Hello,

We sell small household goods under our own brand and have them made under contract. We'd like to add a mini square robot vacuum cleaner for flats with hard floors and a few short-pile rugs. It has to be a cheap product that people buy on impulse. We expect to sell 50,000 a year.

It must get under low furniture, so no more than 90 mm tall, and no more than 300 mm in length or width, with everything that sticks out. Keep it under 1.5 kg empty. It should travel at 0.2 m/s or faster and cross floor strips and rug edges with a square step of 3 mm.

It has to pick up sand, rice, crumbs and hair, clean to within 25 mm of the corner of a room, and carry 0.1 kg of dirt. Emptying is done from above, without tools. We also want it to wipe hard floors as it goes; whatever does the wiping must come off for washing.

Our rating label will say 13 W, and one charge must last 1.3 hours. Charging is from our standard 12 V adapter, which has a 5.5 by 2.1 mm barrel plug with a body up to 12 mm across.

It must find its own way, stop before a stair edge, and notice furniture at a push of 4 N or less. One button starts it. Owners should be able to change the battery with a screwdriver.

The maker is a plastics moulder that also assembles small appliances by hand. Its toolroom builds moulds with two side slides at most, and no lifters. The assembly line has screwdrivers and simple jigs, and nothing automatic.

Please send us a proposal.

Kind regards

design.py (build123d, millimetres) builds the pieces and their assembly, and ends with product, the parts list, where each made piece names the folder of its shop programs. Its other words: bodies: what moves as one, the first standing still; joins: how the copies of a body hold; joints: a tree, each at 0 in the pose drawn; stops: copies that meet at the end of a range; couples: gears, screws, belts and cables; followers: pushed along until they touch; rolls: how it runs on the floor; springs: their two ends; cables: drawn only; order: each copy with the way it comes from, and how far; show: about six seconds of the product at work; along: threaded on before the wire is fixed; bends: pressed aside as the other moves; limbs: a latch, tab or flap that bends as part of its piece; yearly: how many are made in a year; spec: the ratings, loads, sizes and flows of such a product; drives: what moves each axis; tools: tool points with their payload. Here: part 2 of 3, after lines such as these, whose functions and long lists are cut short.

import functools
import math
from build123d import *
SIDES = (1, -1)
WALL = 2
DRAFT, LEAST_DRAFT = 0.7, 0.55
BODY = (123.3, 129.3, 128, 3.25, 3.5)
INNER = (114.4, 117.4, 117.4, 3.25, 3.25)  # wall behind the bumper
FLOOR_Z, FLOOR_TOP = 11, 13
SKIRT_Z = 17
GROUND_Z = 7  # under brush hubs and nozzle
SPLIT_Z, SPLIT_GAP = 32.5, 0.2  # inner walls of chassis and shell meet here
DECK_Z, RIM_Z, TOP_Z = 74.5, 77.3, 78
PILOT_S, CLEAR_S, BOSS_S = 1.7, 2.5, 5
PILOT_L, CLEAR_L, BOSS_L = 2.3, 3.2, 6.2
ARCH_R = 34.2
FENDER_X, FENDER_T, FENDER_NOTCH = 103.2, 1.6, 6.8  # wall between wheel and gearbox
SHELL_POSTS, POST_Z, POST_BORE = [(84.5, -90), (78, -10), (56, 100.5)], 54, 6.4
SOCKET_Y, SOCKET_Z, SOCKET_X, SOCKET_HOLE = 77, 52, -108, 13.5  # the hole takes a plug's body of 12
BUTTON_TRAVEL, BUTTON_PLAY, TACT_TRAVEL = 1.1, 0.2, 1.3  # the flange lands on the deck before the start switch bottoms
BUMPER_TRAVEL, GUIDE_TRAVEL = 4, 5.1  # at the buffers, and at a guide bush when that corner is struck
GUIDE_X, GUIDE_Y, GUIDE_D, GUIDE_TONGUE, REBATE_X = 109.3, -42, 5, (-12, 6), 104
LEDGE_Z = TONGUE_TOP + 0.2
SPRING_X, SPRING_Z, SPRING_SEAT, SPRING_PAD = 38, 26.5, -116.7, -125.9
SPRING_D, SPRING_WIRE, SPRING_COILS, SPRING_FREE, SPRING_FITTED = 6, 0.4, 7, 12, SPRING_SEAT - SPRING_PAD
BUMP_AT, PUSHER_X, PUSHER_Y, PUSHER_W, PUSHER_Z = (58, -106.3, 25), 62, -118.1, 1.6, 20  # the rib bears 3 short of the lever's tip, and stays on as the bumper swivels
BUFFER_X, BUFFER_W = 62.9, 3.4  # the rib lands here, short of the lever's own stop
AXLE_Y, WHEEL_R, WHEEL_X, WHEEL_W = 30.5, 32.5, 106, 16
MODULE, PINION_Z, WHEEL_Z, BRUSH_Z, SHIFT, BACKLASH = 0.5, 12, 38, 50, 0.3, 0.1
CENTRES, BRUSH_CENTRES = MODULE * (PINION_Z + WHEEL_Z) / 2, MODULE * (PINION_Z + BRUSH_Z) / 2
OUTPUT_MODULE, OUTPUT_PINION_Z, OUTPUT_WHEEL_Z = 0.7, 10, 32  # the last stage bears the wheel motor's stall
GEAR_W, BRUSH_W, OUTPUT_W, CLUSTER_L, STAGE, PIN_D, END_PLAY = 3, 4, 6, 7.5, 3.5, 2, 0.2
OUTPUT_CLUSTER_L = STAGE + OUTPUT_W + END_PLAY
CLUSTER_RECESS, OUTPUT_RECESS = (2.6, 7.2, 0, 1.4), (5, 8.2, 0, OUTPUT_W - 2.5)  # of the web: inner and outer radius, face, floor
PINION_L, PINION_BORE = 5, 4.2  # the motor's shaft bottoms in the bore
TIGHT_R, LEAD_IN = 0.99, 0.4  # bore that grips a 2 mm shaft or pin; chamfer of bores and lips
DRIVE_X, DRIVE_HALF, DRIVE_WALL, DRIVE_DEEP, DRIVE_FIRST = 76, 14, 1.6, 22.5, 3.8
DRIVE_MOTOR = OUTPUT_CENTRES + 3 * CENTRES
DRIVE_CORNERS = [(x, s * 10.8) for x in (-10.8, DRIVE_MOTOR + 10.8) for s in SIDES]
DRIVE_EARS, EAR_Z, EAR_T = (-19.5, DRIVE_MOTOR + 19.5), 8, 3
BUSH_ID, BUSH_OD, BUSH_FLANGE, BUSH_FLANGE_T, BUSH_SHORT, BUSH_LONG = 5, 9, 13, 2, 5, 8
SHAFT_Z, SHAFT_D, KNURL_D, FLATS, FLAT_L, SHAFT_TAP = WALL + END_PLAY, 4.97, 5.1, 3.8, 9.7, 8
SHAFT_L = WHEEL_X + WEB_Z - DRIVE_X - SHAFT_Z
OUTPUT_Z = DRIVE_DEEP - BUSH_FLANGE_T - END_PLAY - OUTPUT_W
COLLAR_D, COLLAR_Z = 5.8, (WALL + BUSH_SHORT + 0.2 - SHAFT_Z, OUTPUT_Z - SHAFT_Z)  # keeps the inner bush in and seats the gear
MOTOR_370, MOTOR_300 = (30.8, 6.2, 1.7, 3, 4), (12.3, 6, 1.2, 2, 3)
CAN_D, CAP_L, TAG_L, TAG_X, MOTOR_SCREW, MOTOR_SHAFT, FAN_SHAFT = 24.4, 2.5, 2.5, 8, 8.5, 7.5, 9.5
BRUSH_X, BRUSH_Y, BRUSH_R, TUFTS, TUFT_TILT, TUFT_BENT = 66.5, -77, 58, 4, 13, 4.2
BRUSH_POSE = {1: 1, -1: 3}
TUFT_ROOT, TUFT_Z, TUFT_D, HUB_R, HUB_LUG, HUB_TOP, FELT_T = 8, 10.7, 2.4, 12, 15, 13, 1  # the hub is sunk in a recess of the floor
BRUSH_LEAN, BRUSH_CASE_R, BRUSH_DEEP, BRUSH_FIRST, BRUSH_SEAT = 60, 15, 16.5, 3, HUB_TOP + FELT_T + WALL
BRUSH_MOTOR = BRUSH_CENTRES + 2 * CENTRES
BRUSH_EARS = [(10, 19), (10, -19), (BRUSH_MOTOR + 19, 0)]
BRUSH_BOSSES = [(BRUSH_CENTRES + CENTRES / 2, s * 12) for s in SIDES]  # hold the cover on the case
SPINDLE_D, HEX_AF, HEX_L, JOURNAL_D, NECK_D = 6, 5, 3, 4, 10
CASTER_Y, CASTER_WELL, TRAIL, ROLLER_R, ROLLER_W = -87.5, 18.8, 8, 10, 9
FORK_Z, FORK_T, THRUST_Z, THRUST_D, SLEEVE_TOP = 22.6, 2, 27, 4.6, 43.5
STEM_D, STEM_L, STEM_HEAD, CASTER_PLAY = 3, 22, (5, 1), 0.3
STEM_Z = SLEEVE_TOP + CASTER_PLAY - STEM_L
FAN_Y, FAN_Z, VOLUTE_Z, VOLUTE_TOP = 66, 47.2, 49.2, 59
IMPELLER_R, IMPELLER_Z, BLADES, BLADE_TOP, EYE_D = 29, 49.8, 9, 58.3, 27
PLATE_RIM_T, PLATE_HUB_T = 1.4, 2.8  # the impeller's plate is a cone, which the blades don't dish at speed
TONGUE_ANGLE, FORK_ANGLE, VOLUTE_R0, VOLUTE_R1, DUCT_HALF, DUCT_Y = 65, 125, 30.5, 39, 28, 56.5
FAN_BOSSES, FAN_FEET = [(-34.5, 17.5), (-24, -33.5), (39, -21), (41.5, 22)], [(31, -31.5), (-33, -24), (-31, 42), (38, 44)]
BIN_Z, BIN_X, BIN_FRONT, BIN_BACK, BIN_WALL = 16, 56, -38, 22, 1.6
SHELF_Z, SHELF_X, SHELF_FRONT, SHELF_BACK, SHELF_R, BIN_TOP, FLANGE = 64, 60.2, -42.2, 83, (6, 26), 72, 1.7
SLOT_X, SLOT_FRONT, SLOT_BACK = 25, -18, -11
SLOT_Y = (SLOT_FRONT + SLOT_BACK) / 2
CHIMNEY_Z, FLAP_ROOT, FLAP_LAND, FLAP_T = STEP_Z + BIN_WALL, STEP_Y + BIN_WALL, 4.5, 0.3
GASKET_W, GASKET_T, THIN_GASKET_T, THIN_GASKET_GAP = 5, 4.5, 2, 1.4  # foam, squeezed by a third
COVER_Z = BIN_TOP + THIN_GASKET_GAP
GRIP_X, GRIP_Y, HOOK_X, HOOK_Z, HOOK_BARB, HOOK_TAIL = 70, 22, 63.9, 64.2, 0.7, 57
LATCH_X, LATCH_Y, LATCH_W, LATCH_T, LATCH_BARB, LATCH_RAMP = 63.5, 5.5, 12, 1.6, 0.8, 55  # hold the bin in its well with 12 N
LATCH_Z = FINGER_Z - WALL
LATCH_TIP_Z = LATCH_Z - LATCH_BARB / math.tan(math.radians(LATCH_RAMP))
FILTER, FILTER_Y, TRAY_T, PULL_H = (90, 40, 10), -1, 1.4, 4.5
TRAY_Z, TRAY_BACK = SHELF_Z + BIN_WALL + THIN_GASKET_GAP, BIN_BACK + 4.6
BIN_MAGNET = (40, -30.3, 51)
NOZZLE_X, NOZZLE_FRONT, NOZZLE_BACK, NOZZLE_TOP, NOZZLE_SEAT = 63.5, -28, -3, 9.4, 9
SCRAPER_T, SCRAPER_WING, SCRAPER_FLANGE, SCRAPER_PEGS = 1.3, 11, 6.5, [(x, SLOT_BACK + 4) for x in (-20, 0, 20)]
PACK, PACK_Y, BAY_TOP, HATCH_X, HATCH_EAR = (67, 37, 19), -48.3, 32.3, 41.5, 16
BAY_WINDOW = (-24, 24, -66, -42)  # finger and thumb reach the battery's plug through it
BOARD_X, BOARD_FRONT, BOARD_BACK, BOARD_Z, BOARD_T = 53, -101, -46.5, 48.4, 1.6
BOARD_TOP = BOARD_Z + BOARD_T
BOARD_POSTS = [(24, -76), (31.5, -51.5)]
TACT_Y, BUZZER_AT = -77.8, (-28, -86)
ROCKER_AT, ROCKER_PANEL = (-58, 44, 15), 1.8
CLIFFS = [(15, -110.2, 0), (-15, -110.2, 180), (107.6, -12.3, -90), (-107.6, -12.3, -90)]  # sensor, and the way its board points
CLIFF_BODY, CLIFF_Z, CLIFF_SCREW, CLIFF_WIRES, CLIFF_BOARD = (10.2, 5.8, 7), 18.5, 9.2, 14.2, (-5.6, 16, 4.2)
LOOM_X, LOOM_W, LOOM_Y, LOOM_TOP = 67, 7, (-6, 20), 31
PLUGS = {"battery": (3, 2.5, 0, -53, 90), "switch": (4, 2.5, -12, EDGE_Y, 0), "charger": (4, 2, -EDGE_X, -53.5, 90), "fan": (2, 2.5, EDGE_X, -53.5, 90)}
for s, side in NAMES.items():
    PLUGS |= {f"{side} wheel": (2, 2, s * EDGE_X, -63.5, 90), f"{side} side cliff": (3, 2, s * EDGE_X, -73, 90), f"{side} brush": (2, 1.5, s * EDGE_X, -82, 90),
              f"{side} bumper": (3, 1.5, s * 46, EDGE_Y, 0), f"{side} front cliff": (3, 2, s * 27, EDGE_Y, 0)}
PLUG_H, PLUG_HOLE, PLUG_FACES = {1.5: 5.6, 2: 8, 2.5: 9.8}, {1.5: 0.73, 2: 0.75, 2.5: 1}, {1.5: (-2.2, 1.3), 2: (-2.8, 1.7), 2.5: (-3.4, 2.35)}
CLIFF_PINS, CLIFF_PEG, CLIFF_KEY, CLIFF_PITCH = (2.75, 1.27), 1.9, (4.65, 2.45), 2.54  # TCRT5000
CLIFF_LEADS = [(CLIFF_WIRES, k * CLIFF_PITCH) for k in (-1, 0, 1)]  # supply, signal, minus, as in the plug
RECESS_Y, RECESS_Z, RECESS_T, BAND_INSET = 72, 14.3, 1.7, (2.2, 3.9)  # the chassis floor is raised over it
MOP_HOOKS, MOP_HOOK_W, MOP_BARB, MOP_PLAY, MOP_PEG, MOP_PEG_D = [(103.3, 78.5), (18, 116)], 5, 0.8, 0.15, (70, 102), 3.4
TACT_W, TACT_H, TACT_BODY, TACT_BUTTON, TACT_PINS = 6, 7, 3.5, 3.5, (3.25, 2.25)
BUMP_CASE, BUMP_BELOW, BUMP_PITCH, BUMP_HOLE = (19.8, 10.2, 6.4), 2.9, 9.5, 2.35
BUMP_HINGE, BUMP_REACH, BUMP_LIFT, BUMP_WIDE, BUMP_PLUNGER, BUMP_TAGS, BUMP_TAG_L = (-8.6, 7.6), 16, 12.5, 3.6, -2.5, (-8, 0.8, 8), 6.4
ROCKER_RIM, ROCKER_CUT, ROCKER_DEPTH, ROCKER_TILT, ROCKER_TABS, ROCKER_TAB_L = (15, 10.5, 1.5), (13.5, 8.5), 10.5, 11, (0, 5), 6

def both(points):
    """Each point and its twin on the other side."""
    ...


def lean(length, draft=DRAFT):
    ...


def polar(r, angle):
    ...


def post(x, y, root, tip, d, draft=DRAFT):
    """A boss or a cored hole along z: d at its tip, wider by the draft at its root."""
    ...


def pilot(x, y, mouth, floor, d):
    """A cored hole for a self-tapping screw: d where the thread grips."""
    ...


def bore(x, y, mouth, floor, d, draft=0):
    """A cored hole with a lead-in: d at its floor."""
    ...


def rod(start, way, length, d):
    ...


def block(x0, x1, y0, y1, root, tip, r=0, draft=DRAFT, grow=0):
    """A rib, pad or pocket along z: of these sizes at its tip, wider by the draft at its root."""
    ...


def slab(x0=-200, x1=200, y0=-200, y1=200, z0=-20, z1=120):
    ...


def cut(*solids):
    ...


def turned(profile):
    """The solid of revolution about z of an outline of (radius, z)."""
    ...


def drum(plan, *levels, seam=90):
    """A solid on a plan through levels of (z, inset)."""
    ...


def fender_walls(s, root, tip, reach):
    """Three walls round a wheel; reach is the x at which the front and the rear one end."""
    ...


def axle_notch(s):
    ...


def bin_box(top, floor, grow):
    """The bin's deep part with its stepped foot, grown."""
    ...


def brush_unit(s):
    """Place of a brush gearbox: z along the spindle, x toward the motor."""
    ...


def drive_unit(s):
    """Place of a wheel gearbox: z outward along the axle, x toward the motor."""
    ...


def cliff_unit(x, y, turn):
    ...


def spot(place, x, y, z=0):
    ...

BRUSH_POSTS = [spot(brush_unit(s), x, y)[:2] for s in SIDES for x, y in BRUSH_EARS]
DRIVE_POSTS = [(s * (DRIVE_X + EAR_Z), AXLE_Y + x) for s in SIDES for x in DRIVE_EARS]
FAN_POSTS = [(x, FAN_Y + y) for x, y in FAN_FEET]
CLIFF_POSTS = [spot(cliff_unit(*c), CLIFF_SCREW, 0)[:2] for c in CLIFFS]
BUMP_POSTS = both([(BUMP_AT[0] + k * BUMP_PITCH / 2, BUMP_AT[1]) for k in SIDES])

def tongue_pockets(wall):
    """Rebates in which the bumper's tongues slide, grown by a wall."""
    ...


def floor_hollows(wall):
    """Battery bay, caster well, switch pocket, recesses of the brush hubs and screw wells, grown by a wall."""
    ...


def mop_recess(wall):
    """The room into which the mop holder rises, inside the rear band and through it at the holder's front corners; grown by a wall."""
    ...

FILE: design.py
def make_chassis():
    root, front_end, rear_start = FLOOR_TOP - 0.5, AXLE_Y - ARCH_R - 1.6, AXLE_Y + ARCH_R + 1.6
    with BuildPart() as room:
        add(drum(INNER, (FLOOR_TOP, 2.3), (SPLIT_Z + 1, 2.05)))
        cut(*tongue_pockets(1.6))
    with BuildPart() as chassis:
        add((drum(INNER, (FLOOR_Z, 0), (SPLIT_Z, 0.25)) - room.part) & slab(y1=front_end))
        band = drum(BODY, (FLOOR_Z, BAND_INSET[0]), (SKIRT_Z + 3, BAND_INSET[0] + 0.2), seam=-90)
        tail = drum(BODY, (FLOOR_TOP, BAND_INSET[1] + 0.3), (SKIRT_Z + 4, BAND_INSET[1] + 0.15), seam=-90) - mop_recess(RECESS_T)[0]
        add((band - tail) & slab(y0=rear_start))
        add([slab(-FENDER_X - 1, FENDER_X + 1, front_end - 1, rear_start + 1, FLOOR_Z, FLOOR_TOP),
             *[wall for s in SIDES for wall in fender_walls(s, FLOOR_Z, SPLIT_Z, (113.5, 116))]])
        add(floor_hollows(RECESS_T))
        cut(slab(z1=FLOOR_Z))
        add([*[post(x, y, root, BRUSH_SEAT + BRUSH_DEEP, BOSS_S) for x, y in BRUSH_POSTS],
             *[post(x, y, root, WHEEL_R - EAR_T / 2, BOSS_L) for x, y in DRIVE_POSTS],
             *[post(x, y, root, FAN_Z, BOSS_L, LEAST_DRAFT) for x, y in FAN_POSTS],
             *[post(x, y, root, CLIFF_Z, BOSS_S) for x, y in CLIFF_POSTS],
             *[post(x, y, root, BUMP_AT[2], BOSS_S) for x, y in BUMP_POSTS],
             *[post(s * x, y, foot, BOARD_Z, BOSS_S) for (x, y), foot in zip(BOARD_POSTS, (root, BAY_TOP + 1)) for s in SIDES],
             *[post(x, y, root, FLOOR_TOP + 7, BOSS_S) for x, y in both([(HATCH_X, PACK_Y), (NOZZLE_X, SLOT_Y)])],
             *[post(s * GUIDE_X, GUIDE_Y, LEDGE_Z + 1, LEDGE_Z + 9, BOSS_S + 0.6) for s in SIDES],
             post(0, CASTER_Y, THRUST_Z + 2, SLEEVE_TOP, STEM_D + 4)])
        add([cliff_unit(*c) * block(-CLIFF_BODY[0] / 2, CLIFF_BODY[0] / 2, -CLIFF_BODY[1] / 2, CLIFF_BODY[1] / 2, root, CLIFF_Z, 0.2, grow=2.2) for c in CLIFFS])
        for s in SIDES:
            motor_y = AXLE_Y + DRIVE_MOTOR
            add([block(s * 57, s * 58.3, motor_y - 7, motor_y + 7, root, WHEEL_R - CAN_D / 2),  # rest under the wheel motor
                 *[block(s * (LOOM_X + k * LOOM_W / 2), s * (LOOM_X + k * (LOOM_W / 2 + 1.2)), y - 2.5, y + 2.5, root, LOOM_TOP) for k in SIDES for y in LOOM_Y],
                 block(s * BUFFER_X - BUFFER_W / 2, s * BUFFER_X + BUFFER_W / 2, PUSHER_Y + BUMPER_TRAVEL + 0.05, BUMP_AT[1] - 1.5, FLOOR_Z, BUMP_AT[2] - 0.5),  # ties the switch's boss to the wall too
                 block(s * SPRING_X - 3.6, s * SPRING_X + 3.6, SPRING_SEAT, -115, LEDGE_Z, SPLIT_Z, draft=0),
                 rod((s * SPRING_X, SPRING_SEAT + 1, SPRING_Z), (0, -1, 0), 3.6, SPRING_D - 2 * SPRING_WIRE - 0.8)])
        add([block(SOCKET_X + 0.06, SOCKET_X + WALL - 0.06, SOCKET_Y - 7.5, SOCKET_Y + 7.5, root, SOCKET_Z + 4, draft=LEAST_DRAFT),  # tab for the charging socket
             *[block(SOCKET_X + 1, SOCKET_X + 6.5, SOCKET_Y + y - 0.65, SOCKET_Y + y + 0.65, root, SOCKET_Z - 8.5, draft=LEAST_DRAFT) for y in (-6.3, 6.3)]])
        cut(*floor_hollows(0), *tongue_pockets(0), *mop_recess(0), *map(axle_notch, SIDES),
            *[block(s * (BUMP_AT[0] - 11), s * (BUMP_AT[0] + 11.5), -125, BUMP_AT[1] + 4, SPLIT_Z + 1, BUMP_AT[2]) for s in SIDES])
        add(post(0, CASTER_Y, THRUST_Z + 1.5, THRUST_Z, STEM_D + 4))  # thrust face of the caster
        x, y, z = ROCKER_AT
        cut(*[pilot(x, y, BRUSH_SEAT + BRUSH_DEEP, FLOOR_TOP + 1, PILOT_S) for x, y in BRUSH_POSTS],
            *[pilot(x, y, WHEEL_R - EAR_T / 2, RECESS_Z + RECESS_T if y > RECESS_Y else FLOOR_TOP, PILOT_L) for x, y in DRIVE_POSTS],
            *[hole for x, y in FAN_POSTS for hole in (pilot(x, y, FAN_Z, FAN_Z - 10, PILOT_L), post(x, y, FLOOR_Z - 1, FAN_Z - 12, 3.2, LEAST_DRAFT))],
            *[pilot(x, y, CLIFF_Z, FLOOR_TOP - 0.4, PILOT_S) for x, y in CLIFF_POSTS],
            *[pilot(x, y, BUMP_AT[2], FLOOR_TOP, PILOT_S) for x, y in BUMP_POSTS],
            *[pilot(x, y, BOARD_Z, BAY_TOP + 3.5, PILOT_S) for x, y in both(BOARD_POSTS)], *[post(x, y, FLOOR_Z - 1, BAY_TOP + 1.5, 2.6, LEAST_DRAFT) for x, y in both(BOARD_POSTS[:1])],
            *[pilot(x, y, mouth, mouth + deep, PILOT_S) for x, y, mouth, deep in both([(HATCH_X, PACK_Y, FLOOR_TOP, 5.5), (NOZZLE_X, SLOT_Y, FLOOR_Z, 7.5), (GUIDE_X, GUIDE_Y, LEDGE_Z, 7.5)])],
            *[post(x, y, POST_Z - 3, POST_Z + 1, CLEAR_L, 0) for x, y in both(SHELL_POSTS)],
            *[post(x, y, FLOOR_Z - 1, FLOOR_TOP + 1, 2.2, 0) for x, y in SCRAPER_PEGS],
            *[post(BUZZER_AT[0] + x, BUZZER_AT[1] + y, FLOOR_Z - 1, FLOOR_TOP + 1, 2, 0) for x, y in [(0, 0), *[polar(3.5, 60 * k) for k in range(6)]]],  # let the buzzer be heard
            *[post(s * BRUSH_X, BRUSH_Y, FLOOR_Z - 1, BRUSH_SEAT + 1, NECK_D + 0.25, 0) for s in SIDES],
            bore(0, CASTER_Y, SLEEVE_TOP, THRUST_Z - 1, STEM_D + 0.12),
            *[cliff_unit(*c) * block(-CLIFF_BODY[0] / 2, CLIFF_BODY[0] / 2, -CLIFF_BODY[1] / 2, CLIFF_BODY[1] / 2, CLIFF_Z + 1, FLOOR_Z - 1, grow=0.15) for c in CLIFFS],
            block(-SLOT_X, SLOT_X, SLOT_FRONT, SLOT_BACK, FLOOR_Z - 1, FLOOR_TOP + 1, 2, 0),
            block(*BAY_WINDOW, BAY_TOP - 1, BAY_TOP + 3, 2, 0), *[bore(x, y, RECESS_Z, SKIRT_Z, MOP_PEG_D + 0.6) for x, y in both([MOP_PEG])],
            block(x - ROCKER_CUT[0] / 2, x + ROCKER_CUT[0] / 2, y - ROCKER_CUT[1] / 2, y + ROCKER_CUT[1] / 2, z - 1, z + 3, draft=0),
            *[slab(x - math.copysign(2.7, x), x + math.copysign(MOP_PLAY, x), y - MOP_HOOK_W / 2 - 0.6, y + MOP_HOOK_W / 2 + 0.6, FLOOR_Z, SKIRT_Z) for x, y in both(MOP_HOOKS)])
        cut(*[post(x, y, POST_Z + 3, POST_Z, BOSS_L + 0.25) for x, y in both(SHELL_POSTS)],  # seats of the shell's bosses
            rod((SOCKET_X - 1, SOCKET_Y, SOCKET_Z), (1, 0, 0), 4, 8.2), block(SOCKET_X - 1, SOCKET_X + 3, SOCKET_Y - 4.1, SOCKET_Y + 4.1, SOCKET_Z + 5, SOCKET_Z))
    return chassis.part


def make_battery_hatch():
    with BuildPart() as hatch:
        with BuildSketch(Plane.XY.offset(FLOOR_Z)):
            with Locations((0, PACK_Y)):
                RectangleRounded(PACK[0] + 0.7, PACK[1] + 0.5, 1.2)
                RectangleRounded(2 * HATCH_X + 9, HATCH_EAR, 3)
                with GridLocations(2 * HATCH_X, 0, 2, 1):
                    Circle(CLEAR_S / 2, mode=Mode.SUBTRACT)
        extrude(amount=FLOOR_TOP - FLOOR_Z)
    return hatch.part


# ---------------------------------------------------------------- gears and gearboxes

def gear(teeth, shift, z0, z1, turn=0, module=MODULE):
    """An involute spur gear of 20 degrees with round roots and a tooth on +x."""
    pressure, pitch = math.radians(20), module * teeth / 2
    base, tip, root = pitch * math.cos(pressure), pitch + module * (0.9 + shift), pitch - module * (1.25 - shift)
    involute = lambda a: math.tan(a) - a
    thick = module * (math.pi / 2 + 2 * shift * math.tan(pressure)) - BACKLASH / 2
    half = lambda r: math.degrees(thick / (2 * pitch) + involute(pressure) - involute(math.acos(min(base / r, 1))))
    start, edges = max(root + 0.3 * module, base - 0.1), []
    for k in range(teeth):
        at = lambda r, way, step=0: (*polar(r, turn + 360 * (k + step) / teeth + way * half(r)), z0)
        mid = (start + tip) / 2
        edges += [Edge.make_three_point_arc(at(start, -1), at(mid, -1), at(tip, -1)), Edge.make_line(at(tip, -1), at(tip, 1)),
                  Edge.make_three_point_arc(at(tip, 1), at(mid, 1), at(start, 1)), Edge.make_three_point_arc(at(start, 1), at(root, 0, 0.5), at(start, -1, 1))]
    return Solid.extrude(Face(Wire(edges)), (0, 0, z1 - z0))


def web_recess(r0, r1, face, floor):
    return turned([(r0, face), (r1, face), (r1 - 0.2, floor), (r0 + 0.2, floor)])


def make_motor_pinion():
    with BuildPart() as pinion:
        add(gear(PINION_Z, SHIFT, 0, PINION_L, 180 / PINION_Z))
        cut(bore(0, 0, 0, PINION_BORE, 2 * TIGHT_R))
    return pinion.part


def make_cluster_gear(teeth=PINION_Z, module=MODULE, length=CLUSTER_L):
    with BuildPart() as cluster:
        add([gear(WHEEL_Z, -SHIFT, 0, GEAR_W), gear(teeth, SHIFT, GEAR_W, length, 180 / teeth, module)])
        cut(web_recess(*CLUSTER_RECESS), bore(0, 0, 0, length + 1, PIN_D + 0.12))
    return cluster.part


def make_output_cluster():
    return make_cluster_gear(OUTPUT_PINION_Z, OUTPUT_MODULE, OUTPUT_CLUSTER_L)


def make_wheel_gear():
    with BuildPart() as wheel:
        add(gear(OUTPUT_WHEEL_Z, -SHIFT, 0, OUTPUT_W, module=OUTPUT_MODULE))
        cut(web_recess(*OUTPUT_RECESS), turned([(0, 0), (BUSH_ID / 2 + 0.2, 0), (BUSH_ID / 2, LEAD_IN), (BUSH_ID / 2, OUTPUT_W), (0, OUTPUT_W)]))
    return wheel.part


KNURL_Z = COLLAR_Z[1], COLLAR_Z[1] + OUTPUT_W - 0.3


def make_wheel_shaft():
    r, k, c, (k0, k1) = SHAFT_D / 2, KNURL_D / 2, COLLAR_D / 2, KNURL_Z
    with BuildPart() as shaft:
        add(turned([(0, 0), (r, 0), (r, COLLAR_Z[0]), (c, COLLAR_Z[0] + 0.5), (c, k0), (k, k0), (k, k1 - 0.4), (r, k1), (r, SHAFT_L - 0.3), (r - 0.3, SHAFT_L), (1, SHAFT_L),
                    (1, SHAFT_L - SHAFT_TAP + 2), (0.8, SHAFT_L - SHAFT_TAP + 2), (0.8, SHAFT_L - SHAFT_TAP), (0, SHAFT_L - SHAFT_TAP - 0.5)]))
        chamfer(shaft.edges().filter_by(GeomType.CIRCLE).sort_by(Axis.Z)[0], 0.3)
        cut(*[slab(s * FLATS / 2, s * SHAFT_D, z0=SHAFT_L - FLAT_L) for s in SIDES])
    return shaft.part


PIN_Z, DRIVE_PIN_L, BRUSH_PIN_L = 1.2, 20, 16
# The clusters, from the motor on: x, z, length, and z of the pin
DRIVE_GEARS = [(DRIVE_MOTOR - (k + 1) * CENTRES, DRIVE_FIRST + k * STAGE, length, pin) for k, (length, pin) in enumerate([(CLUSTER_L, PIN_Z), (CLUSTER_L, 3.4), (OUTPUT_CLUSTER_L, 3.4)])]
BRUSH_GEARS = [(BRUSH_CENTRES + k * CENTRES, BRUSH_FIRST + k * STAGE) for k in (1, 0)]


def cover_lip(box, face, outer, bosses):
    """A lip with a lead-in, which laps into a case against dust and stops short of its bosses."""
    tip = face - 1.5
    ring = box(face + 0.5, tip + LEAD_IN, outer, 0) + box(tip + LEAD_IN, tip, outer - LEAD_IN, 45) - box(face + 1, tip - 1, outer - 1.2, 0)
    return ring - [slab(x - 3.2, x + 3.2, y - 3.2, y + 3.2) for x, y in bosses]


def drive_box(root, tip, grow, draft=DRAFT):
    return block(-DRIVE_HALF, DRIVE_MOTOR + DRIVE_HALF, -DRIVE_HALF, DRIVE_HALF, root, tip, 3.2, draft, grow)


def ear_bevel(x):
    """An ear's corner is taken off toward the rim, to clear the shell."""
    s = math.copysign(1, x)
    return Plane((x + s * 3.7, 0, EAR_Z + 5), z_dir=(-s, 0, -0.8))


def make_drive_case():
    ear = EAR_T / 2 - lean(EAR_Z - 2, LEAST_DRAFT)
    with BuildPart() as case:
        add(drive_box(DRIVE_DEEP, 0, 0))
        cut(drive_box(DRIVE_DEEP + 1, WALL, -DRIVE_WALL))
        add([post(0, 0, 1, WALL + BUSH_SHORT, BUSH_OD + 3.4), *[post(x, y, 1, DRIVE_DEEP, 4.6, LEAST_DRAFT) for x, y in DRIVE_CORNERS],
             *[post(x, 0, 1, z - END_PLAY, 4.2) for x, z, *_ in DRIVE_GEARS],
             *[block(x - s * 5.7, x + s * 3.7, -ear, ear, DRIVE_DEEP, 2, draft=LEAST_DRAFT).split(ear_bevel(x), Keep.TOP) for x, s in zip(DRIVE_EARS, (-1, 1))]])
        cut(turned([(0, WALL), (BUSH_OD / 2 - 0.04, WALL), (BUSH_OD / 2 - 0.04, WALL + 2), (BUSH_OD / 2, WALL + BUSH_SHORT - 0.4), (BUSH_OD / 2 + 0.3, WALL + BUSH_SHORT), (0, WALL + BUSH_SHORT)]),
            *[hole for x, y in DRIVE_CORNERS for hole in (pilot(x, y, DRIVE_DEEP, DRIVE_DEEP - 8, PILOT_S), post(x, y, -1, DRIVE_DEEP - 10, 2))],
            *[bore(x, 0, z - END_PLAY, pin, PIN_D + 0.03) for x, z, _, pin in DRIVE_GEARS],
            post(DRIVE_MOTOR, 0, -1, WALL + 1, MOTOR_370[1] + 0.1, 0), *[post(DRIVE_MOTOR, k * MOTOR_SCREW, -1, WALL + 1, 3.2, 0) for k in SIDES],
            *[rod((x, -5, EAR_Z), (0, 1, 0), 10, CLEAR_L) for x in DRIVE_EARS])
    return case.part


def make_drive_cover():
    rim, top = lean(DRIVE_DEEP), DRIVE_DEEP - BUSH_FLANGE_T + BUSH_LONG
    with BuildPart() as cover:
        add(drive_box(DRIVE_DEEP, DRIVE_DEEP + WALL, rim))
        add([cover_lip(drive_box, DRIVE_DEEP, rim - DRIVE_WALL - 0.15, DRIVE_CORNERS) - post(0, 0, DRIVE_DEEP, OUTPUT_Z, OUTPUT_MODULE * (OUTPUT_WHEEL_Z + 6), 0),
             post(0, 0, DRIVE_DEEP + 1, top, BUSH_OD + 3.6), *[post(x, 0, DRIVE_DEEP + 1, z + length + END_PLAY, 4.2) for x, z, length, _ in DRIVE_GEARS]])
        cut(turned([(0, DRIVE_DEEP), (BUSH_OD / 2 + 0.4, DRIVE_DEEP), (BUSH_OD / 2, DRIVE_DEEP + 0.5), (BUSH_OD / 2 - 0.04, top - 2.8), (BUSH_OD / 2 - 0.04, top), (0, top)]),
            *[bore(x, 0, z + length + END_PLAY, pin + DRIVE_PIN_L + 0.2, PIN_D + 0.05, LEAST_DRAFT) for x, z, length, pin in DRIVE_GEARS],
            *[post(x, y, DRIVE_DEEP - 1, top, CLEAR_S, 0) for x, y in DRIVE_CORNERS])
    return cover.part


def brush_box(root, tip, grow, draft=DRAFT):
    return block(-BRUSH_CASE_R, BRUSH_MOTOR + BRUSH_CASE_R, -BRUSH_CASE_R, BRUSH_CASE_R, root, tip, BRUSH_CASE_R - 0.2, draft, grow)


def make_brush_case():
    with BuildPart() as case:
        add(brush_box(BRUSH_DEEP, 0, 0))
        cut(brush_box(BRUSH_DEEP + 1, WALL, -1.5))
        add([post(0, 0, 1, -WALL, NECK_D), post(0, 0, 1, BRUSH_FIRST - END_PLAY, NECK_D - 1), *[post(x, 0, 1, z - END_PLAY, 4.2) for x, z in BRUSH_GEARS],
             *[post(x, y, 1, BRUSH_DEEP, 4.6, LEAST_DRAFT) for x, y in BRUSH_BOSSES]])
        cut(bore(0, 0, BRUSH_FIRST - END_PLAY, -WALL - 1, SPINDLE_D + 0.1), *[bore(x, 0, z - END_PLAY, PIN_Z, PIN_D + 0.03) for x, z in BRUSH_GEARS],
            *[pilot(x, y, BRUSH_DEEP, WALL, PILOT_S) for x, y in BRUSH_BOSSES])
    return case.part


def make_brush_cover():
    rim, top = lean(BRUSH_DEEP), BRUSH_DEEP + WALL
    with BuildPart() as cover:
        add(brush_box(BRUSH_DEEP, top, rim, 0))
        with BuildSketch(Plane.XY.offset(BRUSH_DEEP)):
            for x, y in BRUSH_EARS:
                SlotCenterPoint((min(x, BRUSH_MOTOR), 0), (x, y), 7)
        extrude(amount=WALL)
        journal_z = BRUSH_FIRST + BRUSH_W + END_PLAY
        add([cover_lip(brush_box, BRUSH_DEEP, rim - 1.65, BRUSH_BOSSES), post(0, 0, BRUSH_DEEP + 1, journal_z, JOURNAL_D + 3),
             *[post(x, 0, BRUSH_DEEP + 1, z + CLUSTER_L + END_PLAY, 4.2) for x, z in BRUSH_GEARS]])
        cut(bore(0, 0, journal_z, BRUSH_DEEP, JOURNAL_D, LEAST_DRAFT), *[bore(x, 0, z + CLUSTER_L + END_PLAY, PIN_Z + BRUSH_PIN_L + 0.2, PIN_D + 0.05) for x, z in BRUSH_GEARS],
            post(BRUSH_MOTOR, 0, BRUSH_DEEP - 1, top + 1, MOTOR_300[1] + 0.1, 0), *[post(BRUSH_MOTOR, k * MOTOR_SCREW, BRUSH_DEEP - 1, top + 1, 2.2, 0) for k in SIDES],
            *[post(x, y, BRUSH_DEEP - 1, top + 1, CLEAR_S, 0) for x, y in BRUSH_EARS + BRUSH_BOSSES])
    return cover.part


def make_brush_gear():
    shoulder_z = HUB_TOP - BRUSH_SEAT
    with BuildPart() as wheel:
        add(gear(BRUSH_Z, -SHIFT, BRUSH_FIRST, BRUSH_FIRST + BRUSH_W))
        cut(web_recess(3.6, 10.2, BRUSH_FIRST + BRUSH_W, BRUSH_FIRST + 2))
        add([post(0, 0, BRUSH_FIRST + 1, shoulder_z, SPINDLE_D - 0.15, LEAST_DRAFT), post(0, 0, BRUSH_FIRST + 1, BRUSH_FIRST + BRUSH_W + 5, JOURNAL_D - 0.1, LEAST_DRAFT)])
        with BuildSketch(Plane.XY.offset(shoulder_z)):
            RegularPolygon(HEX_AF / 2, 6, major_radius=False)
        extrude(amount=-HEX_L)
        cut(pilot(0, 0, shoulder_z - HEX_L, BRUSH_FIRST + 3, PILOT_S))
    return wheel.part


def tuft_place(k):
    """Place of a tuft in the hub: z along its bristles."""
    return Rot(0, 0, 360 * k / TUFTS) * Pos(TUFT_ROOT, 0, TUFT_Z) * Rot(0, 90 + TUFT_TILT, 0)


HUB_WEB_Z = HUB_TOP - HEX_L - 1.2  # the screw's head lies within the hub


def make_brush_hub(drilled=True):
    with BuildPart() as hub:
        add(turned([(0, HUB_WEB_Z), (4.2, HUB_WEB_Z), (4.3, HUB_TOP - 1.6), (HUB_R - 1.6, HUB_TOP - 1.6), (HUB_R - 1.5, GROUND_Z), (HUB_R - 0.1, GROUND_Z), (HUB_R, HUB_TOP), (0, HUB_TOP)]))
        with PolarLocations(0, TUFTS):
            add(block(3.6, HUB_LUG, -1.9, 1.9, HUB_TOP, GROUND_Z))
        with BuildSketch(Plane.XY.offset(HUB_TOP)):
            RegularPolygon(HEX_AF / 2 + 0.05, 6, major_radius=False)
        extrude(amount=-HEX_L, mode=Mode.SUBTRACT)
        cut(post(0, 0, 0, HUB_TOP, CLEAR_S, 0))
        if drilled:
            cut(*[tuft_place(k) * turned([(0, -0.7), (TUFT_D / 2, 0), (TUFT_D / 2, 10), (0, 10)]) for k in range(TUFTS)])
    return hub.part


def make_tuft():
    length, (along, up) = BRUSH_R - TUFT_ROOT + 0.7, polar(1, TUFT_BENT)
    with BuildPart() as tuft:
        add(turned([(0, 0), (TUFT_D / 2 - 0.03, 0), (TUFT_D / 2 - 0.03, 9), (1.95, 17), (0, 17)]))
        with BuildSketch(Plane.XY.offset(17)):  # the bristles, in bunches and as the floor bends them up
            Circle(0.5)
            with PolarLocations(1.4, 6, 30):
                Circle(0.5)
        extrude(amount=length - 17, dir=(-up, 0, along))
    return tuft.part


def make_felt_washer():
    with BuildPart() as washer:
        with BuildSketch():
            Circle(SPINDLE_D / 2 + 3.5)
            Circle(SPINDLE_D / 2, mode=Mode.SUBTRACT)
        extrude(amount=FELT_T)
    return washer.part


# ---------------------------------------------------------------- caster

CHEEK_X, CHEEK_T = ROLLER_W / 2 + 0.4, 2.1


def make_caster_fork():
    boss_r, half, top = STEM_D / 2 + 2, CHEEK_X + CHEEK_T + 0.3, FORK_Z - FORK_T / 2
    with BuildPart() as fork:
        add([block(-half, half, -5.5, TRAIL + 4.5, FORK_Z - FORK_T, FORK_Z, 1, 0),
             turned([(0, top), (boss_r + 0.1, top), (boss_r, THRUST_Z - 0.8), (THRUST_D / 2, THRUST_Z), (0, THRUST_Z)])])
        cut(bore(0, 0, THRUST_Z, STEM_Z, STEM_D - 0.04))
        for s in SIDES:
            with BuildSketch(Plane.YZ, mode=Mode.PRIVATE) as cheek:
                Polygon((-4.8, top), (TRAIL - 3, ROLLER_R), (TRAIL + 3, ROLLER_R), (TRAIL + 3.4, top), align=None)
                with Locations((TRAIL, ROLLER_R)):
                    Circle(3)
                    Circle(TIGHT_R, mode=Mode.SUBTRACT)
            add(extrude(cheek.sketch, s * 10, mode=Mode.PRIVATE) & block(s * CHEEK_X, s * (CHEEK_X + CHEEK_T), -15, 15, FORK_Z, ROLLER_R - 4, draft=LEAST_DRAFT))
    return fork.part


def make_caster_roller():
    w, rim = ROLLER_W / 2, ROLLER_R - 2.2
    with BuildPart() as roller:
        with BuildSketch(Plane.XZ):
            with BuildLine():
                ThreePointArc((ROLLER_R - 1, w), (ROLLER_R, 0), (ROLLER_R - 1, -w))
                Polyline((ROLLER_R - 1, -w), (rim, -w), (rim - 0.2, -0.9), (2.8, -0.9), (2.6, -w), (PIN_D / 2 + 0.1, -w), (PIN_D / 2 + 0.1, w), (2.6, w), (2.8, 0.9), (rim - 0.2, 0.9), (rim, w), (ROLLER_R - 1, w))
            make_face()
        revolve(axis=Axis.Z)
    return roller.part


# ---------------------------------------------------------------- fan

def spiral(z, off, first, last):
    """The volute's wall from one angle to another, off outside its inner face."""
    angles = [first + (last - first) * k / 12 for k in range(13)]
    return [Vector(*polar(VOLUTE_R0 + off + (VOLUTE_R1 - VOLUTE_R0) * (a - TONGUE_ANGLE) / (360 - TONGUE_ANGLE), a), z) for a in angles]


def volute(z0, z1, off0, off1):
    """The volute with its flaring outlet, off outside the inner face."""
    wires = []
    for z, off in ((z0, off0), (z1, off1)):
        line = spiral(z, off, FORK_ANGLE + 2.1 * off, 360)
        mouth = Wire.make_polygon([line[-1], (DUCT_HALF + off, DUCT_Y + 4, z), (-DUCT_HALF - off, DUCT_Y + 4, z), line[0]], close=False)
        wires.append(Wire([Edge.make_spline(line, parameters=list(range(13))), *mouth.edges()]))
    return Solid.make_loft(wires, ruled=True)


DUCT_MOUTH = Plane((0, DUCT_Y, FAN_Z), z_dir=(0, -1, -0.4))  # follows the shell's shoulder


def make_fan_housing():
    with BuildPart() as housing:
        add(volute(FAN_Z, VOLUTE_TOP, 1.9, 1.7))
        cut(volute(VOLUTE_Z, VOLUTE_TOP + 1, 0, 0.15))
        tongue = []
        for z, thin in ((VOLUTE_Z - 0.5, 0), (VOLUTE_TOP, 0.13)):
            inner, outer = spiral(z, thin + 0.1, TONGUE_ANGLE + 2 * thin, FORK_ANGLE + 3), spiral(z, 1.6 - thin, TONGUE_ANGLE + 2 * thin, FORK_ANGLE + 3)
            tongue.append(Wire([Edge.make_spline(inner), Edge.make_line(inner[-1], outer[-1]), Edge.make_spline(outer[::-1]), Edge.make_line(outer[0], inner[0])]))
        add(Solid.make_loft(tongue, ruled=True))
        with BuildSketch(Plane.XY.offset(FAN_Z)):
            for x, y in FAN_BOSSES + FAN_FEET:
                SlotCenterPoint((x / 2, y / 2), (x, y), 8)
        extrude(amount=VOLUTE_Z - FAN_Z)
        split(bisect_by=DUCT_MOUTH)
        cut(post(0, 0, FAN_Z - 1, VOLUTE_Z + 1, MOTOR_370[1] + 0.1, 0), *[post(x, y, FAN_Z - 1, VOLUTE_Z + 1, CLEAR_L, 0) for x, y in FAN_FEET],
            *[hole for x, y in FAN_BOSSES for hole in (post(x, y, FAN_Z - 1, VOLUTE_Z, CLEAR_S, 0), post(x, y, VOLUTE_Z + 1, VOLUTE_Z - 0.6, BOSS_S - 0.1, 0))],
            *[Pos(0, k * MOTOR_SCREW, VOLUTE_Z) * turned([(0, 0), (3.4, 0), (1.6, -1.8), (1.6, -3), (0, -3)]) for k in SIDES],
            *[post(*polar(CAN_D / 2 + 2.3, angle), FAN_Z - 1, VOLUTE_Z + 1, 3, 0) for angle in range(45, 360, 90)])  # draw cooling air along the motor
    return housing.part


def make_fan_cover():
    top = VOLUTE_TOP + WALL
    with BuildPart() as cover:
        add(volute(VOLUTE_TOP, top, 1.8, 1.7))
        with BuildSketch(Plane.XY.offset(VOLUTE_TOP)):
            for x, y in FAN_BOSSES:
                SlotCenterPoint((x / 2, y / 2), (x, y), 7)
        extrude(amount=WALL)
        split(bisect_by=DUCT_MOUTH)
        add([post(x, y, VOLUTE_TOP + 0.5, VOLUTE_Z - 0.6, BOSS_S - 0.4) for x, y in FAN_BOSSES])
        with BuildSketch(Plane.XY.offset(VOLUTE_TOP)):  # the eye, with a guard against fingers
            Circle(EYE_D / 2)
            Circle(3, mode=Mode.SUBTRACT)
            with PolarLocations(EYE_D / 4, 6):
                Rectangle(EYE_D / 2 + 1, 1.2, mode=Mode.SUBTRACT)
        extrude(amount=WALL, mode=Mode.SUBTRACT)
        cut(*[pilot(x, y, VOLUTE_Z - 0.6, VOLUTE_TOP, PILOT_S) for x, y in FAN_BOSSES])
    return cover.part


def make_impeller():
    plate, hub_foot, hub_top = IMPELLER_Z + PLATE_RIM_T, IMPELLER_Z + PLATE_HUB_T, FAN_Z + FAN_SHAFT + 1
    with BuildPart() as impeller:
        add(turned([(0, IMPELLER_Z), (IMPELLER_R, IMPELLER_Z), (IMPELLER_R, plate), (4.4, hub_foot), (3, hub_foot + 1.4), (2.5, hub_top), (0, hub_top)]))
        cut(bore(0, 0, IMPELLER_Z, FAN_Z + FAN_SHAFT, 2 * TIGHT_R))  # the shaft bottoms in it, which sets the end clearances
        line = Edge.make_three_point_arc(*[(*polar(r, a), plate - 0.3) for r, a in ((11.5, 0), (20, -32), (IMPELLER_R - 0.8, -55))])  # curved backward
        with BuildSketch(Plane.XY.offset(plate - 0.3), mode=Mode.PRIVATE) as blade:
            SlotArc(line.moved(Pos(0, 0, 0.3 - plate)), 1.3)
        vane = extrude(blade.sketch, BLADE_TOP - plate + 0.3, taper=DRAFT, mode=Mode.PRIVATE)
        with PolarLocations(0, BLADES):
            add(vane)
    return impeller.part


# ---------------------------------------------------------------- air path and bin

def slot_box(root, tip, grow, draft=DRAFT):
    return block(-SLOT_X, SLOT_X, SLOT_FRONT, SLOT_BACK, root, tip, 2, draft, grow)


def shelf_box(root, tip, grow, draft=1):
    return block(-SHELF_X, SHELF_X, SHELF_FRONT, SHELF_BACK, root, tip, SHELF_R, draft, grow)


def scraper_band(z, near, far, longer=0):
    """The scraper's plan at height z, from near to far behind its front face: straight behind the slot, with a wing swept forward at each end."""
    def line(off):
        corner, aside, on = Vector(SLOT_X + 1, SLOT_BACK, z), Vector(*polar(off, 45)), Vector(*polar(math.sqrt(2) * SCRAPER_WING + longer, -45))
        half = [corner + Vector(lean(off, 22.5), off), corner + aside + on]
        return [Vector(-p.X, p.Y, z) for p in half[::-1]] + half
    return Wire.make_polygon(line(near) + line(far)[::-1])

def make_nozzle():
    half = NOZZLE_X + 4.5
    with BuildPart() as nozzle:
        add(block(-half, half, NOZZLE_FRONT, NOZZLE_BACK, GROUND_Z, NOZZLE_TOP, (8, 3), 0))
        split(bisect_by=Plane((0, NOZZLE_FRONT + 3.5, GROUND_Z), z_dir=(0, 0.4, 1)))  # its front edge is a ramp
        add([slot_box(NOZZLE_TOP - 0.5, FLOOR_Z, 1.6, 0) & slab(y1=SLOT_BACK - 0.5), *[post(s * NOZZLE_X, SLOT_Y, NOZZLE_TOP - 0.5, FLOOR_Z, 7.5) for s in SIDES],
             *[post(x, y, NOZZLE_TOP - 0.5, FLOOR_TOP - 0.3, 1.9) for x, y in SCRAPER_PEGS]])
        cut(block(-SLOT_X, SLOT_X, SLOT_FRONT, SLOT_BACK + 1, GROUND_Z - 0.5, FLOOR_Z + 0.2, (2, 0), 3), Solid.extrude(Face(scraper_band(0, -0.1, SCRAPER_T + 0.1, 0.2)), (0, 0, FLOOR_TOP)),
            *[hole for s in SIDES for hole in (post(s * NOZZLE_X, SLOT_Y, 0, FLOOR_TOP, CLEAR_S, 0), post(s * NOZZLE_X, SLOT_Y, 0, NOZZLE_SEAT, 4.8, 0))])
    return nozzle.part


def make_scraper():
    flange_z = NOZZLE_TOP - 0.2  # squeezed between nozzle and chassis
    with BuildPart() as scraper:
        add([Solid.extrude(Face(scraper_band(flange_z, 0, SCRAPER_FLANGE)), (0, 0, FLOOR_Z - flange_z)),
             Solid.make_loft([scraper_band(flange_z, 0, SCRAPER_T), scraper_band(0, 0.25, SCRAPER_T - 0.25, -0.2)], ruled=True)])
        cut(*[post(x, y, GROUND_Z, FLOOR_TOP, 2.1, 0) for x, y in SCRAPER_PEGS])
    return scraper.part


def make_inlet_gasket():
    with BuildPart() as gasket:
        add(slot_box(FLOOR_TOP, FLOOR_TOP + GASKET_T, GASKET_W + 0.4, 0))
        cut(slot_box(FLOOR_Z, BIN_Z + 2, 0.3, 0))
    return gasket.part


def make_fan_gasket():
    with BuildPart() as gasket:
        with BuildSketch():
            Circle(EYE_D / 2 + GASKET_W + 0.1)
            Circle(EYE_D / 2, mode=Mode.SUBTRACT)
        extrude(amount=GASKET_T)
    return gasket.part


def make_cover_gasket():
    with BuildPart() as gasket:
        add(shelf_box(BIN_TOP, BIN_TOP + THIN_GASKET_T, FLANGE, 0))
        cut(shelf_box(SHELF_Z, TOP_Z, -1.45, 0))
    return gasket.part


def bin_room(depth, top):
    """The bin's deep part and its shelf, depth inside their outer faces."""
    return [bin_box(SHELF_Z + depth + 0.5, BIN_Z + depth, -depth), shelf_box(top, SHELF_Z + depth, -depth)]


def make_dust_bin():
    root, key_x, key_y = BIN_TOP - 1.5, -BIN_MAGNET[0], SHELF_FRONT + TRAY_BACK - BIN_MAGNET[1]
    with BuildPart() as dust_bin:
        add([*bin_room(0, BIN_TOP), shelf_box(BIN_TOP, root, FLANGE),
             *[block(s * (SHELF_X - 0.5), s * (HOOK_X - 0.1), GRIP_Y + y - 0.75, GRIP_Y + y + 0.75, BIN_TOP, HOOK_Z) for s in SIDES for y in (-3.4, 0, 3.4)]])
        for s in SIDES:  # latches, which catch under the floor of the finger room and let go at a pull
            with BuildSketch(Plane.XZ.offset(-LATCH_Y)):
                Polygon(*[(s * (LATCH_X + dx), z) for dx, z in ((-4, BIN_TOP), (-4, root), (-0.3 - LATCH_T, root), (0.3 - LATCH_T, LATCH_Z - 3.7), (-0.3, LATCH_Z - 3.7),
                                                                (LATCH_BARB, LATCH_TIP_Z - 0.4), (LATCH_BARB, LATCH_TIP_Z), (0, LATCH_Z), (-0.25, BIN_TOP))][::s], align=None)
            extrude(amount=LATCH_W / 2, both=True)
        cut(*bin_room(BIN_WALL, BIN_TOP + 1))
        add([slot_box(BIN_Z + 1, CHIMNEY_Z, 1.4),
             block(key_x - 0.5, key_x + 0.5, key_y, BIN_BACK - 0.8, BIN_Z + 1, FILTER_Z - TRAY_T - 0.5)])  # a tray that is the wrong way round stands on this rib
        cut(slot_box(BIN_Z - 1, CHIMNEY_Z + 1, 0), post(0, FAN_Y, SHELF_Z - 1, BIN_TOP, EYE_D, 0))
    return dust_bin.part


def make_flap():
    with BuildPart() as flap:
        add(block(-SLOT_X - 1.2, SLOT_X + 1.2, FLAP_ROOT - FLAP_LAND, SLOT_BACK + 1.2, CHIMNEY_Z, CHIMNEY_Z + FLAP_T, 2, 0))
    return flap.part


def basket(root, tip, grow):
    return block(-FILTER[0] / 2, FILTER[0] / 2, FILTER_Y - FILTER[1] / 2, FILTER_Y + FILTER[1] / 2, root, tip, 1, grow=grow)


FILTER_Z = TRAY_Z + TRAY_T - FILTER[2]


def tray_plate(z, thickness):
    return block(-SHELF_X, SHELF_X, SHELF_FRONT, TRAY_BACK, z, z + thickness, SHELF_R[0], 0, -BIN_WALL - 0.2)


def make_tray_gasket():
    with BuildPart() as gasket:
        add(tray_plate(SHELF_Z + BIN_WALL, THIN_GASKET_T))
        cut(block(-BIN_X, BIN_X, BIN_FRONT, BIN_BACK, SHELF_Z, BIN_TOP, 5, 0, -0.7))
    return gasket.part


def make_filter_tray():
    x, y, z = BIN_MAGNET
    with BuildPart() as tray:
        add([tray_plate(TRAY_Z, TRAY_T), basket(TRAY_Z + 0.5, FILTER_Z - TRAY_T, 0.05 + TRAY_T), post(x, y, TRAY_Z + 0.5, z - 1.2, 12.5),
             block(-14, 14, y - 0.7, y + 0.7, TRAY_Z + 0.5, TRAY_Z + TRAY_T + PULL_H)])  # the fin by which it is lifted
        cut(basket(BIN_TOP, FILTER_Z, 0.05), post(x, y, BIN_TOP, z, 10.05))
        with BuildSketch(Plane.XY.offset(FILTER_Z)):  # the coarse strainer
            with Locations((0, FILTER_Y)), GridLocations(4, 18.5, 21, 2):
                Rectangle(2.6, 16.5)
        extrude(amount=-TRAY_T, mode=Mode.SUBTRACT)
    return tray.part


def cover_window(s):
    return block(s * (HOOK_X - 1.5), s * HOOK_X, GRIP_Y - 4.6, GRIP_Y + 4.6, TOP_Z, HOOK_Z, draft=LEAST_DRAFT)


def make_bin_cover():
    top, catch = COVER_Z + BIN_WALL, HOOK_X - HOOK_BARB
    with BuildPart() as cover:
        add([shelf_box(COVER_Z, top, FLANGE, 0), block(-GRIP_X, GRIP_X, GRIP_Y - 9, GRIP_Y + 9, COVER_Z, top, 3, 0),
             shelf_box(COVER_Z + 0.5, BIN_TOP - 1.5, -BIN_WALL - 0.1, 0) - shelf_box(top, SHELF_Z, -BIN_WALL - 1.6, 0),
             *[block(s * FILTER[0] / 2 - 0.7, s * FILTER[0] / 2 + 0.7, y - 6, y + 6, COVER_Z + 0.5, TRAY_Z + TRAY_T) for s in SIDES for y in (-14, 12)]])  # hold filter and tray down
        for s in SIDES:  # snap hooks, each with a window over its barb and a tail by which a finger frees it
            with BuildSketch(Plane.XZ.offset(-GRIP_Y)):
                Polygon(*[(s * x, z) for x, z in ((catch, COVER_Z + 0.5), (catch, HOOK_Z - 0.9), (HOOK_X + 0.1, HOOK_Z - 2.4), (HOOK_X + 0.2, HOOK_TAIL),
                                                  (HOOK_X + 1.25, HOOK_TAIL), (HOOK_X + 1.45, COVER_Z + 0.5))][::s], align=None)
            extrude(amount=4.5, both=True)
            cut(cover_window(s))
    return cover.part


def make_filter():
    length, width, high = FILTER
    with BuildPart() as element:
        add(block(-length / 2, length / 2, -width / 2, width / 2, 0, high, 1, 0))
        cut(slab(-length / 2 + 1.5, length / 2 - 1.5, -width / 2 + 1.5, width / 2 - 1.5))
        folds = [((k / 44 - 0.5) * (length - 2), 0.6 if k % 2 else high - 2.4) for k in range(45)]
        with BuildSketch(Plane.XZ):
            Polygon(*folds, *[(x, z + 1.8) for x, z in folds[::-1]], align=None)
        extrude(amount=width / 2 - 1, both=True)
        add(slab(length / 2 - 1.5, length / 2 - 0.7, -5, 5, high - 1, high + PULL_H))  # pull tab
    return element.part


# ---------------------------------------------------------------- boards

def plug_place(name):
    """The battery's socket hangs under the board, toward the bay; the others stand on top."""
    *_, x, y, turn = PLUGS[name]
    return Location((x, y, BOARD_Z), (180, 0, turn)) if name == "battery" else Location((x, y, BOARD_TOP), (0, 0, turn))


def plug_pins(ways, pitch):
    return [(k - (ways - 1) / 2) * pitch for k in range(ways)]


def make_main_board():
    with BuildPart() as board:
        with BuildSketch():
            with Locations((0, (BOARD_FRONT + BOARD_BACK) / 2)):
                RectangleRounded(2 * BOARD_X, BOARD_BACK - BOARD_FRONT, 2)
            with Locations(*both(BOARD_POSTS)):
                Circle(1.35, mode=Mode.SUBTRACT)
            with Locations((0, TACT_Y)), GridLocations(2 * TACT_PINS[0], 2 * TACT_PINS[1], 2, 2):
                Circle(0.55, mode=Mode.SUBTRACT)
            for name, (ways, pitch, *_) in PLUGS.items():
                with Locations(*[spot(plug_place(name), x, 0)[:2] for x in plug_pins(ways, pitch)]):
                    Circle(PLUG_HOLE[pitch] / 2, mode=Mode.SUBTRACT)
        extrude(amount=BOARD_T)
    return board.part


def make_cliff_board():
    x0, x1, half = CLIFF_BOARD
    with BuildPart() as board:
        with BuildSketch():
            with Locations(((x0 + x1) / 2, 0)):
                RectangleRounded(x1 - x0, 2 * half, 1)
            with Locations((CLIFF_SCREW, 0)):
                Circle(1.35, mode=Mode.SUBTRACT)
            with GridLocations(0, 2 * CLIFF_PEG, 1, 2):
                Circle(1.25, mode=Mode.SUBTRACT)
            with GridLocations(2 * CLIFF_PINS[0], 2 * CLIFF_PINS[1], 2, 2):
                Circle(0.5, mode=Mode.SUBTRACT)
            with Locations(CLIFF_KEY, *CLIFF_LEADS):
                Circle(0.5, mode=Mode.SUBTRACT)
        extrude(amount=BOARD_T)
    return board.part


# ---------------------------------------------------------------- bought parts

def make_motor(size):
    length, boss_d, boss_h, thread, tapped = size
    r = CAN_D / 2
    with BuildPart() as motor:
        add(turned([(0, -length - 1.2), (3, -length - 1.2), (3, -length), (r - 0.5, -length), (r - 0.5, CAP_L - length), (r, CAP_L - length), (r, -0.8), (r - 0.8, 0),
                    (boss_d / 2, 0), (boss_d / 2, boss_h), (1.02, boss_h), (1.02, -2.2), (0, -2.2)]))
        add([slab(k * TAG_X - 0.2, k * TAG_X + 0.2, -1.2, 1.2, -length - TAG_L, -length + 1) for k in SIDES])
        cut(*[post(0, k * MOTOR_SCREW, 1, -tapped, thread, 0) for k in SIDES])
    return motor.part


def make_motor_shaft(length):
    with BuildPart() as shaft:
        add(turned([(0, -2.1), (1, -2.1), (1, length - 0.2), (0.8, length), (0, length)]))
    return shaft.part


def make_screw(d, length, head_d, head_h, point):
    """A pan head with a cross recess."""
    with BuildPart() as screw:
        add(turned([(0, -length), (d / 2 - min(point, 0.4 * d), -length), (d / 2, point - length), (d / 2, 0), (head_d / 2, 0),
                    (head_d / 2, 0.5 * head_h), (0.43 * head_d, 0.8 * head_h), (0.3 * head_d, head_h), (0, head_h)]))
        with BuildSketch(Plane.XY.offset(head_h)):
            Rectangle(0.5 * head_d, 0.13 * head_d)
            Rectangle(0.13 * head_d, 0.5 * head_d)
        extrude(amount=-0.6 * head_h, mode=Mode.SUBTRACT)
    return screw.part


def make_countersunk_screw():
    with BuildPart() as screw:
        add(turned([(0, -5), (1.2, -5), (1.5, -4.7), (1.5, -1.86), (3.36, 0), (0, 0)]))
        with BuildSketch():
            RegularPolygon(1, 6, major_radius=False)
        extrude(amount=-1.3, mode=Mode.SUBTRACT)
    return screw.part


def make_round(d, length, edge=0.2, bore=0):
    """A pin, magnet, washer or plain bush."""
    with BuildPart() as piece:
        add(turned([(bore / 2, 0), (d / 2 - edge, 0), (d / 2, edge), (d / 2, length - edge), (d / 2 - edge, length), (bore / 2, length)]))
    return piece.part


def make_stem():
    r, (head_d, head_h) = STEM_D / 2, STEM_HEAD
    with BuildPart() as stem:
        add(turned([(0, 0), (r - 0.3, 0), (r, 0.3), (r, STEM_L), (head_d / 2, STEM_L), (head_d / 2, STEM_L + head_h), (0, STEM_L + head_h)]))
    return stem.part


def make_flanged_bush():
    body = BUSH_LONG - BUSH_FLANGE_T
    with BuildPart() as bush:
        add(turned([(BUSH_ID / 2, -body), (BUSH_OD / 2 - 0.3, -body), (BUSH_OD / 2, 0.3 - body), (BUSH_OD / 2, 0),
                    (BUSH_FLANGE / 2, 0), (BUSH_FLANGE / 2, BUSH_FLANGE_T), (BUSH_ID / 2, BUSH_FLANGE_T)]))
    return bush.part


def make_battery():
    with BuildPart() as pack:
        with BuildSketch(Plane.YZ):
            RectangleRounded(PACK[1], PACK[2], PACK[2] / 2 - 0.5)
        extrude(amount=PACK[0] / 2, both=True)
    return pack.part


def make_socket():
    with BuildPart() as socket:  # 5.5 x 2.1 barrel, M8 x 1 neck
        add(turned([(0, -13), (3.25, -13), (3.25, -8), (4, -8), (4, 0), (5, 0), (5, 2), (2.9, 2), (2.9, -7.5), (1, -7.5), (1, 0.5), (0, 0.5)]))
    return socket.part


def make_socket_nut():
    with BuildPart() as nut:
        with BuildSketch():
            RegularPolygon(6.5, 6, major_radius=False)
            Circle(4, mode=Mode.SUBTRACT)
        extrude(amount=4)
    return nut.part


def make_plug(ways, pitch):
    """A keyed JST header with its plug in."""
    half, (y0, y1) = (ways - 1) * pitch / 2 + 0.98 * pitch, PLUG_FACES[pitch]
    with BuildPart() as plug:
        add([slab(-half, half, y0, y1, 0, 0.73 * PLUG_H[pitch]), slab(0.5 - half, half - 0.5, y0 + 0.9, y1 - 0.3, 1, PLUG_H[pitch]),
             *[post(x, 0, 1, -3.4, 0.6, 0) for x in plug_pins(ways, pitch)]])
        cut(slab(-pitch / 2, pitch / 2, y1 - 0.3, y1 + 1, 2, 20))
    return plug.part


def make_cliff_sensor():
    x, y, high = CLIFF_BODY
    with BuildPart() as sensor:
        add([slab(-x / 2, x / 2, -y / 2, y / 2, 0, high - 1.7), slab(-0.5, 0.5, -y / 2, y / 2, 1, high),
             *[post(j * CLIFF_PINS[0], k * CLIFF_PINS[1], 1, -3.2, 0.6, 0) for j in SIDES for k in SIDES]])
        with Locations(*[(k * CLIFF_PINS[0], 0, high - 1.7) for k in SIDES]):
            Sphere(1.5)
    return sensor.part


def make_tact_body():
    with BuildPart() as body:
        add([slab(-TACT_W / 2, TACT_W / 2, -TACT_W / 2, TACT_W / 2, 0, TACT_BODY),
             *[slab(j * (TACT_W / 2 - 0.05), j * (TACT_PINS[0] + 0.1), k * TACT_PINS[1] - 0.35, k * TACT_PINS[1] + 0.35, -3.5, 1.3) for j in SIDES for k in SIDES]])
        cut(post(0, 0, TACT_BODY + 1, TACT_BODY - 0.8 - TACT_TRAVEL, TACT_BUTTON + 0.2, 0))
    return body.part


def make_tact_plunger():
    with BuildPart() as plunger:
        add(post(0, 0, TACT_BODY - 0.8, TACT_H, TACT_BUTTON, 0))
    return plunger.part


def make_bump_switch():
    length, high, thick = BUMP_CASE
    top = high - BUMP_BELOW
    with BuildPart() as case:
        add([block(-length / 2, length / 2, -BUMP_BELOW, top, 0, thick, 0.4, 0), *[slab(x - 0.25, x + 0.25, -BUMP_BELOW - BUMP_TAG_L, 0, thick / 4, 3 * thick / 4) for x in BUMP_TAGS]])
        cut(*[post(k * BUMP_PITCH / 2, 0, -1, thick + 1, BUMP_HOLE, 0) for k in SIDES], slab(BUMP_PLUNGER - 1.45, BUMP_PLUNGER + 1.45, top - 2.8, top + 1, thick / 2 - 1.05, thick / 2 + 1.05),
            post(*BUMP_HINGE, (thick - BUMP_WIDE) / 2 - 0.1, (thick + BUMP_WIDE) / 2 + 0.1, 1.3, 0), *[rod((x - 1, 2.2 - BUMP_BELOW - BUMP_TAG_L, thick / 2), (1, 0, 0), 2, 1.6) for x in BUMP_TAGS])
    return case.part


def make_bump_lever():
    middle, foot = BUMP_CASE[2] / 2, BUMP_CASE[1] - BUMP_BELOW - 1
    with BuildPart() as lever:
        with Locations(Location((*BUMP_HINGE, middle), (0, 0, BUMP_LIFT))):
            Cylinder(0.6, BUMP_WIDE)
            Box(BUMP_REACH, 0.3, BUMP_WIDE, align=(Align.MIN, Align.CENTER, Align.CENTER))
        add(rod((BUMP_PLUNGER, foot, middle), (0, 1, 0), BUMP_HINGE[1] + lean(BUMP_PLUNGER - BUMP_HINGE[0], BUMP_LIFT) - 0.1 - foot, 2))
    return lever.part


def make_rocker_housing():
    (length, width, rim), (x, y) = ROCKER_RIM, (ROCKER_CUT[0] / 2, ROCKER_CUT[1] / 2)
    with BuildPart() as housing:
        add([block(-length / 2, length / 2, -width / 2, width / 2, 0, rim, 1, 0), slab(0.15 - x, x - 0.15, 0.15 - y, y - 0.15, -ROCKER_DEPTH, 0),
             *[slab(t - 0.4, t + 0.4, -1.4, 1.4, -ROCKER_DEPTH - ROCKER_TAB_L, -ROCKER_DEPTH) for t in ROCKER_TABS]])
        with BuildSketch(Plane.XZ):  # snap wedges
            Polygon((x - 0.2, -ROCKER_PANEL + 0.1), (x - 0.2, -6.8), (x + 0.55, -2.4), align=None)
            mirror(about=Plane.YZ)
        extrude(amount=1.9, both=True)
        cut(slab(1.15 - x, x - 1.15, 0.85 - y, y - 0.85, -4, 5), rod((0, 0.4 - y, rim / 2), (0, 1, 0), 2 * y - 0.8, 1.3))
    return housing.part


def make_rocker():
    r, y, top = ROCKER_CUT[0] / 2 - 1.3, ROCKER_CUT[1] / 2, ROCKER_RIM[2] / 2 + 0.3
    with BuildPart() as rocker:
        with BuildSketch(Plane(Location((0, 0, ROCKER_RIM[2] / 2), (0, ROCKER_TILT, 0)) * Plane.XZ.location)):
            Circle(r)
            Polygon((0, top), (-r, top + lean(r, ROCKER_TILT)), (-r, -2), (r, -2), (r, top + lean(r, ROCKER_TILT)), align=None, mode=Mode.INTERSECT)
        extrude(amount=y - 1, both=True)
        add(rod((0, 0.45 - y, ROCKER_RIM[2] / 2), (0, 1, 0), 2 * y - 0.9, 1.2))
    return rocker.part


# ---------------------------------------------------------------- places

FLIP = Rot(180, 0, 0)
DRIVES, BRUSH_UNITS = [drive_unit(s) for s in SIDES], [brush_unit(s) for s in SIDES]
WHEELS = [unit * Pos(0, 0, WHEEL_X - DRIVE_X) for unit in DRIVES]
WHEEL_MOTORS = [unit * Pos(DRIVE_MOTOR, 0, 0) for unit in DRIVES]
BRUSH_MOTORS = [unit * Pos(BRUSH_MOTOR, 0, BRUSH_DEEP + WALL) * FLIP for unit in BRUSH_UNITS]
BRUSHES = [Location((s * BRUSH_X, BRUSH_Y, 0), (0, 0, BRUSH_POSE[s])) for s in SIDES]
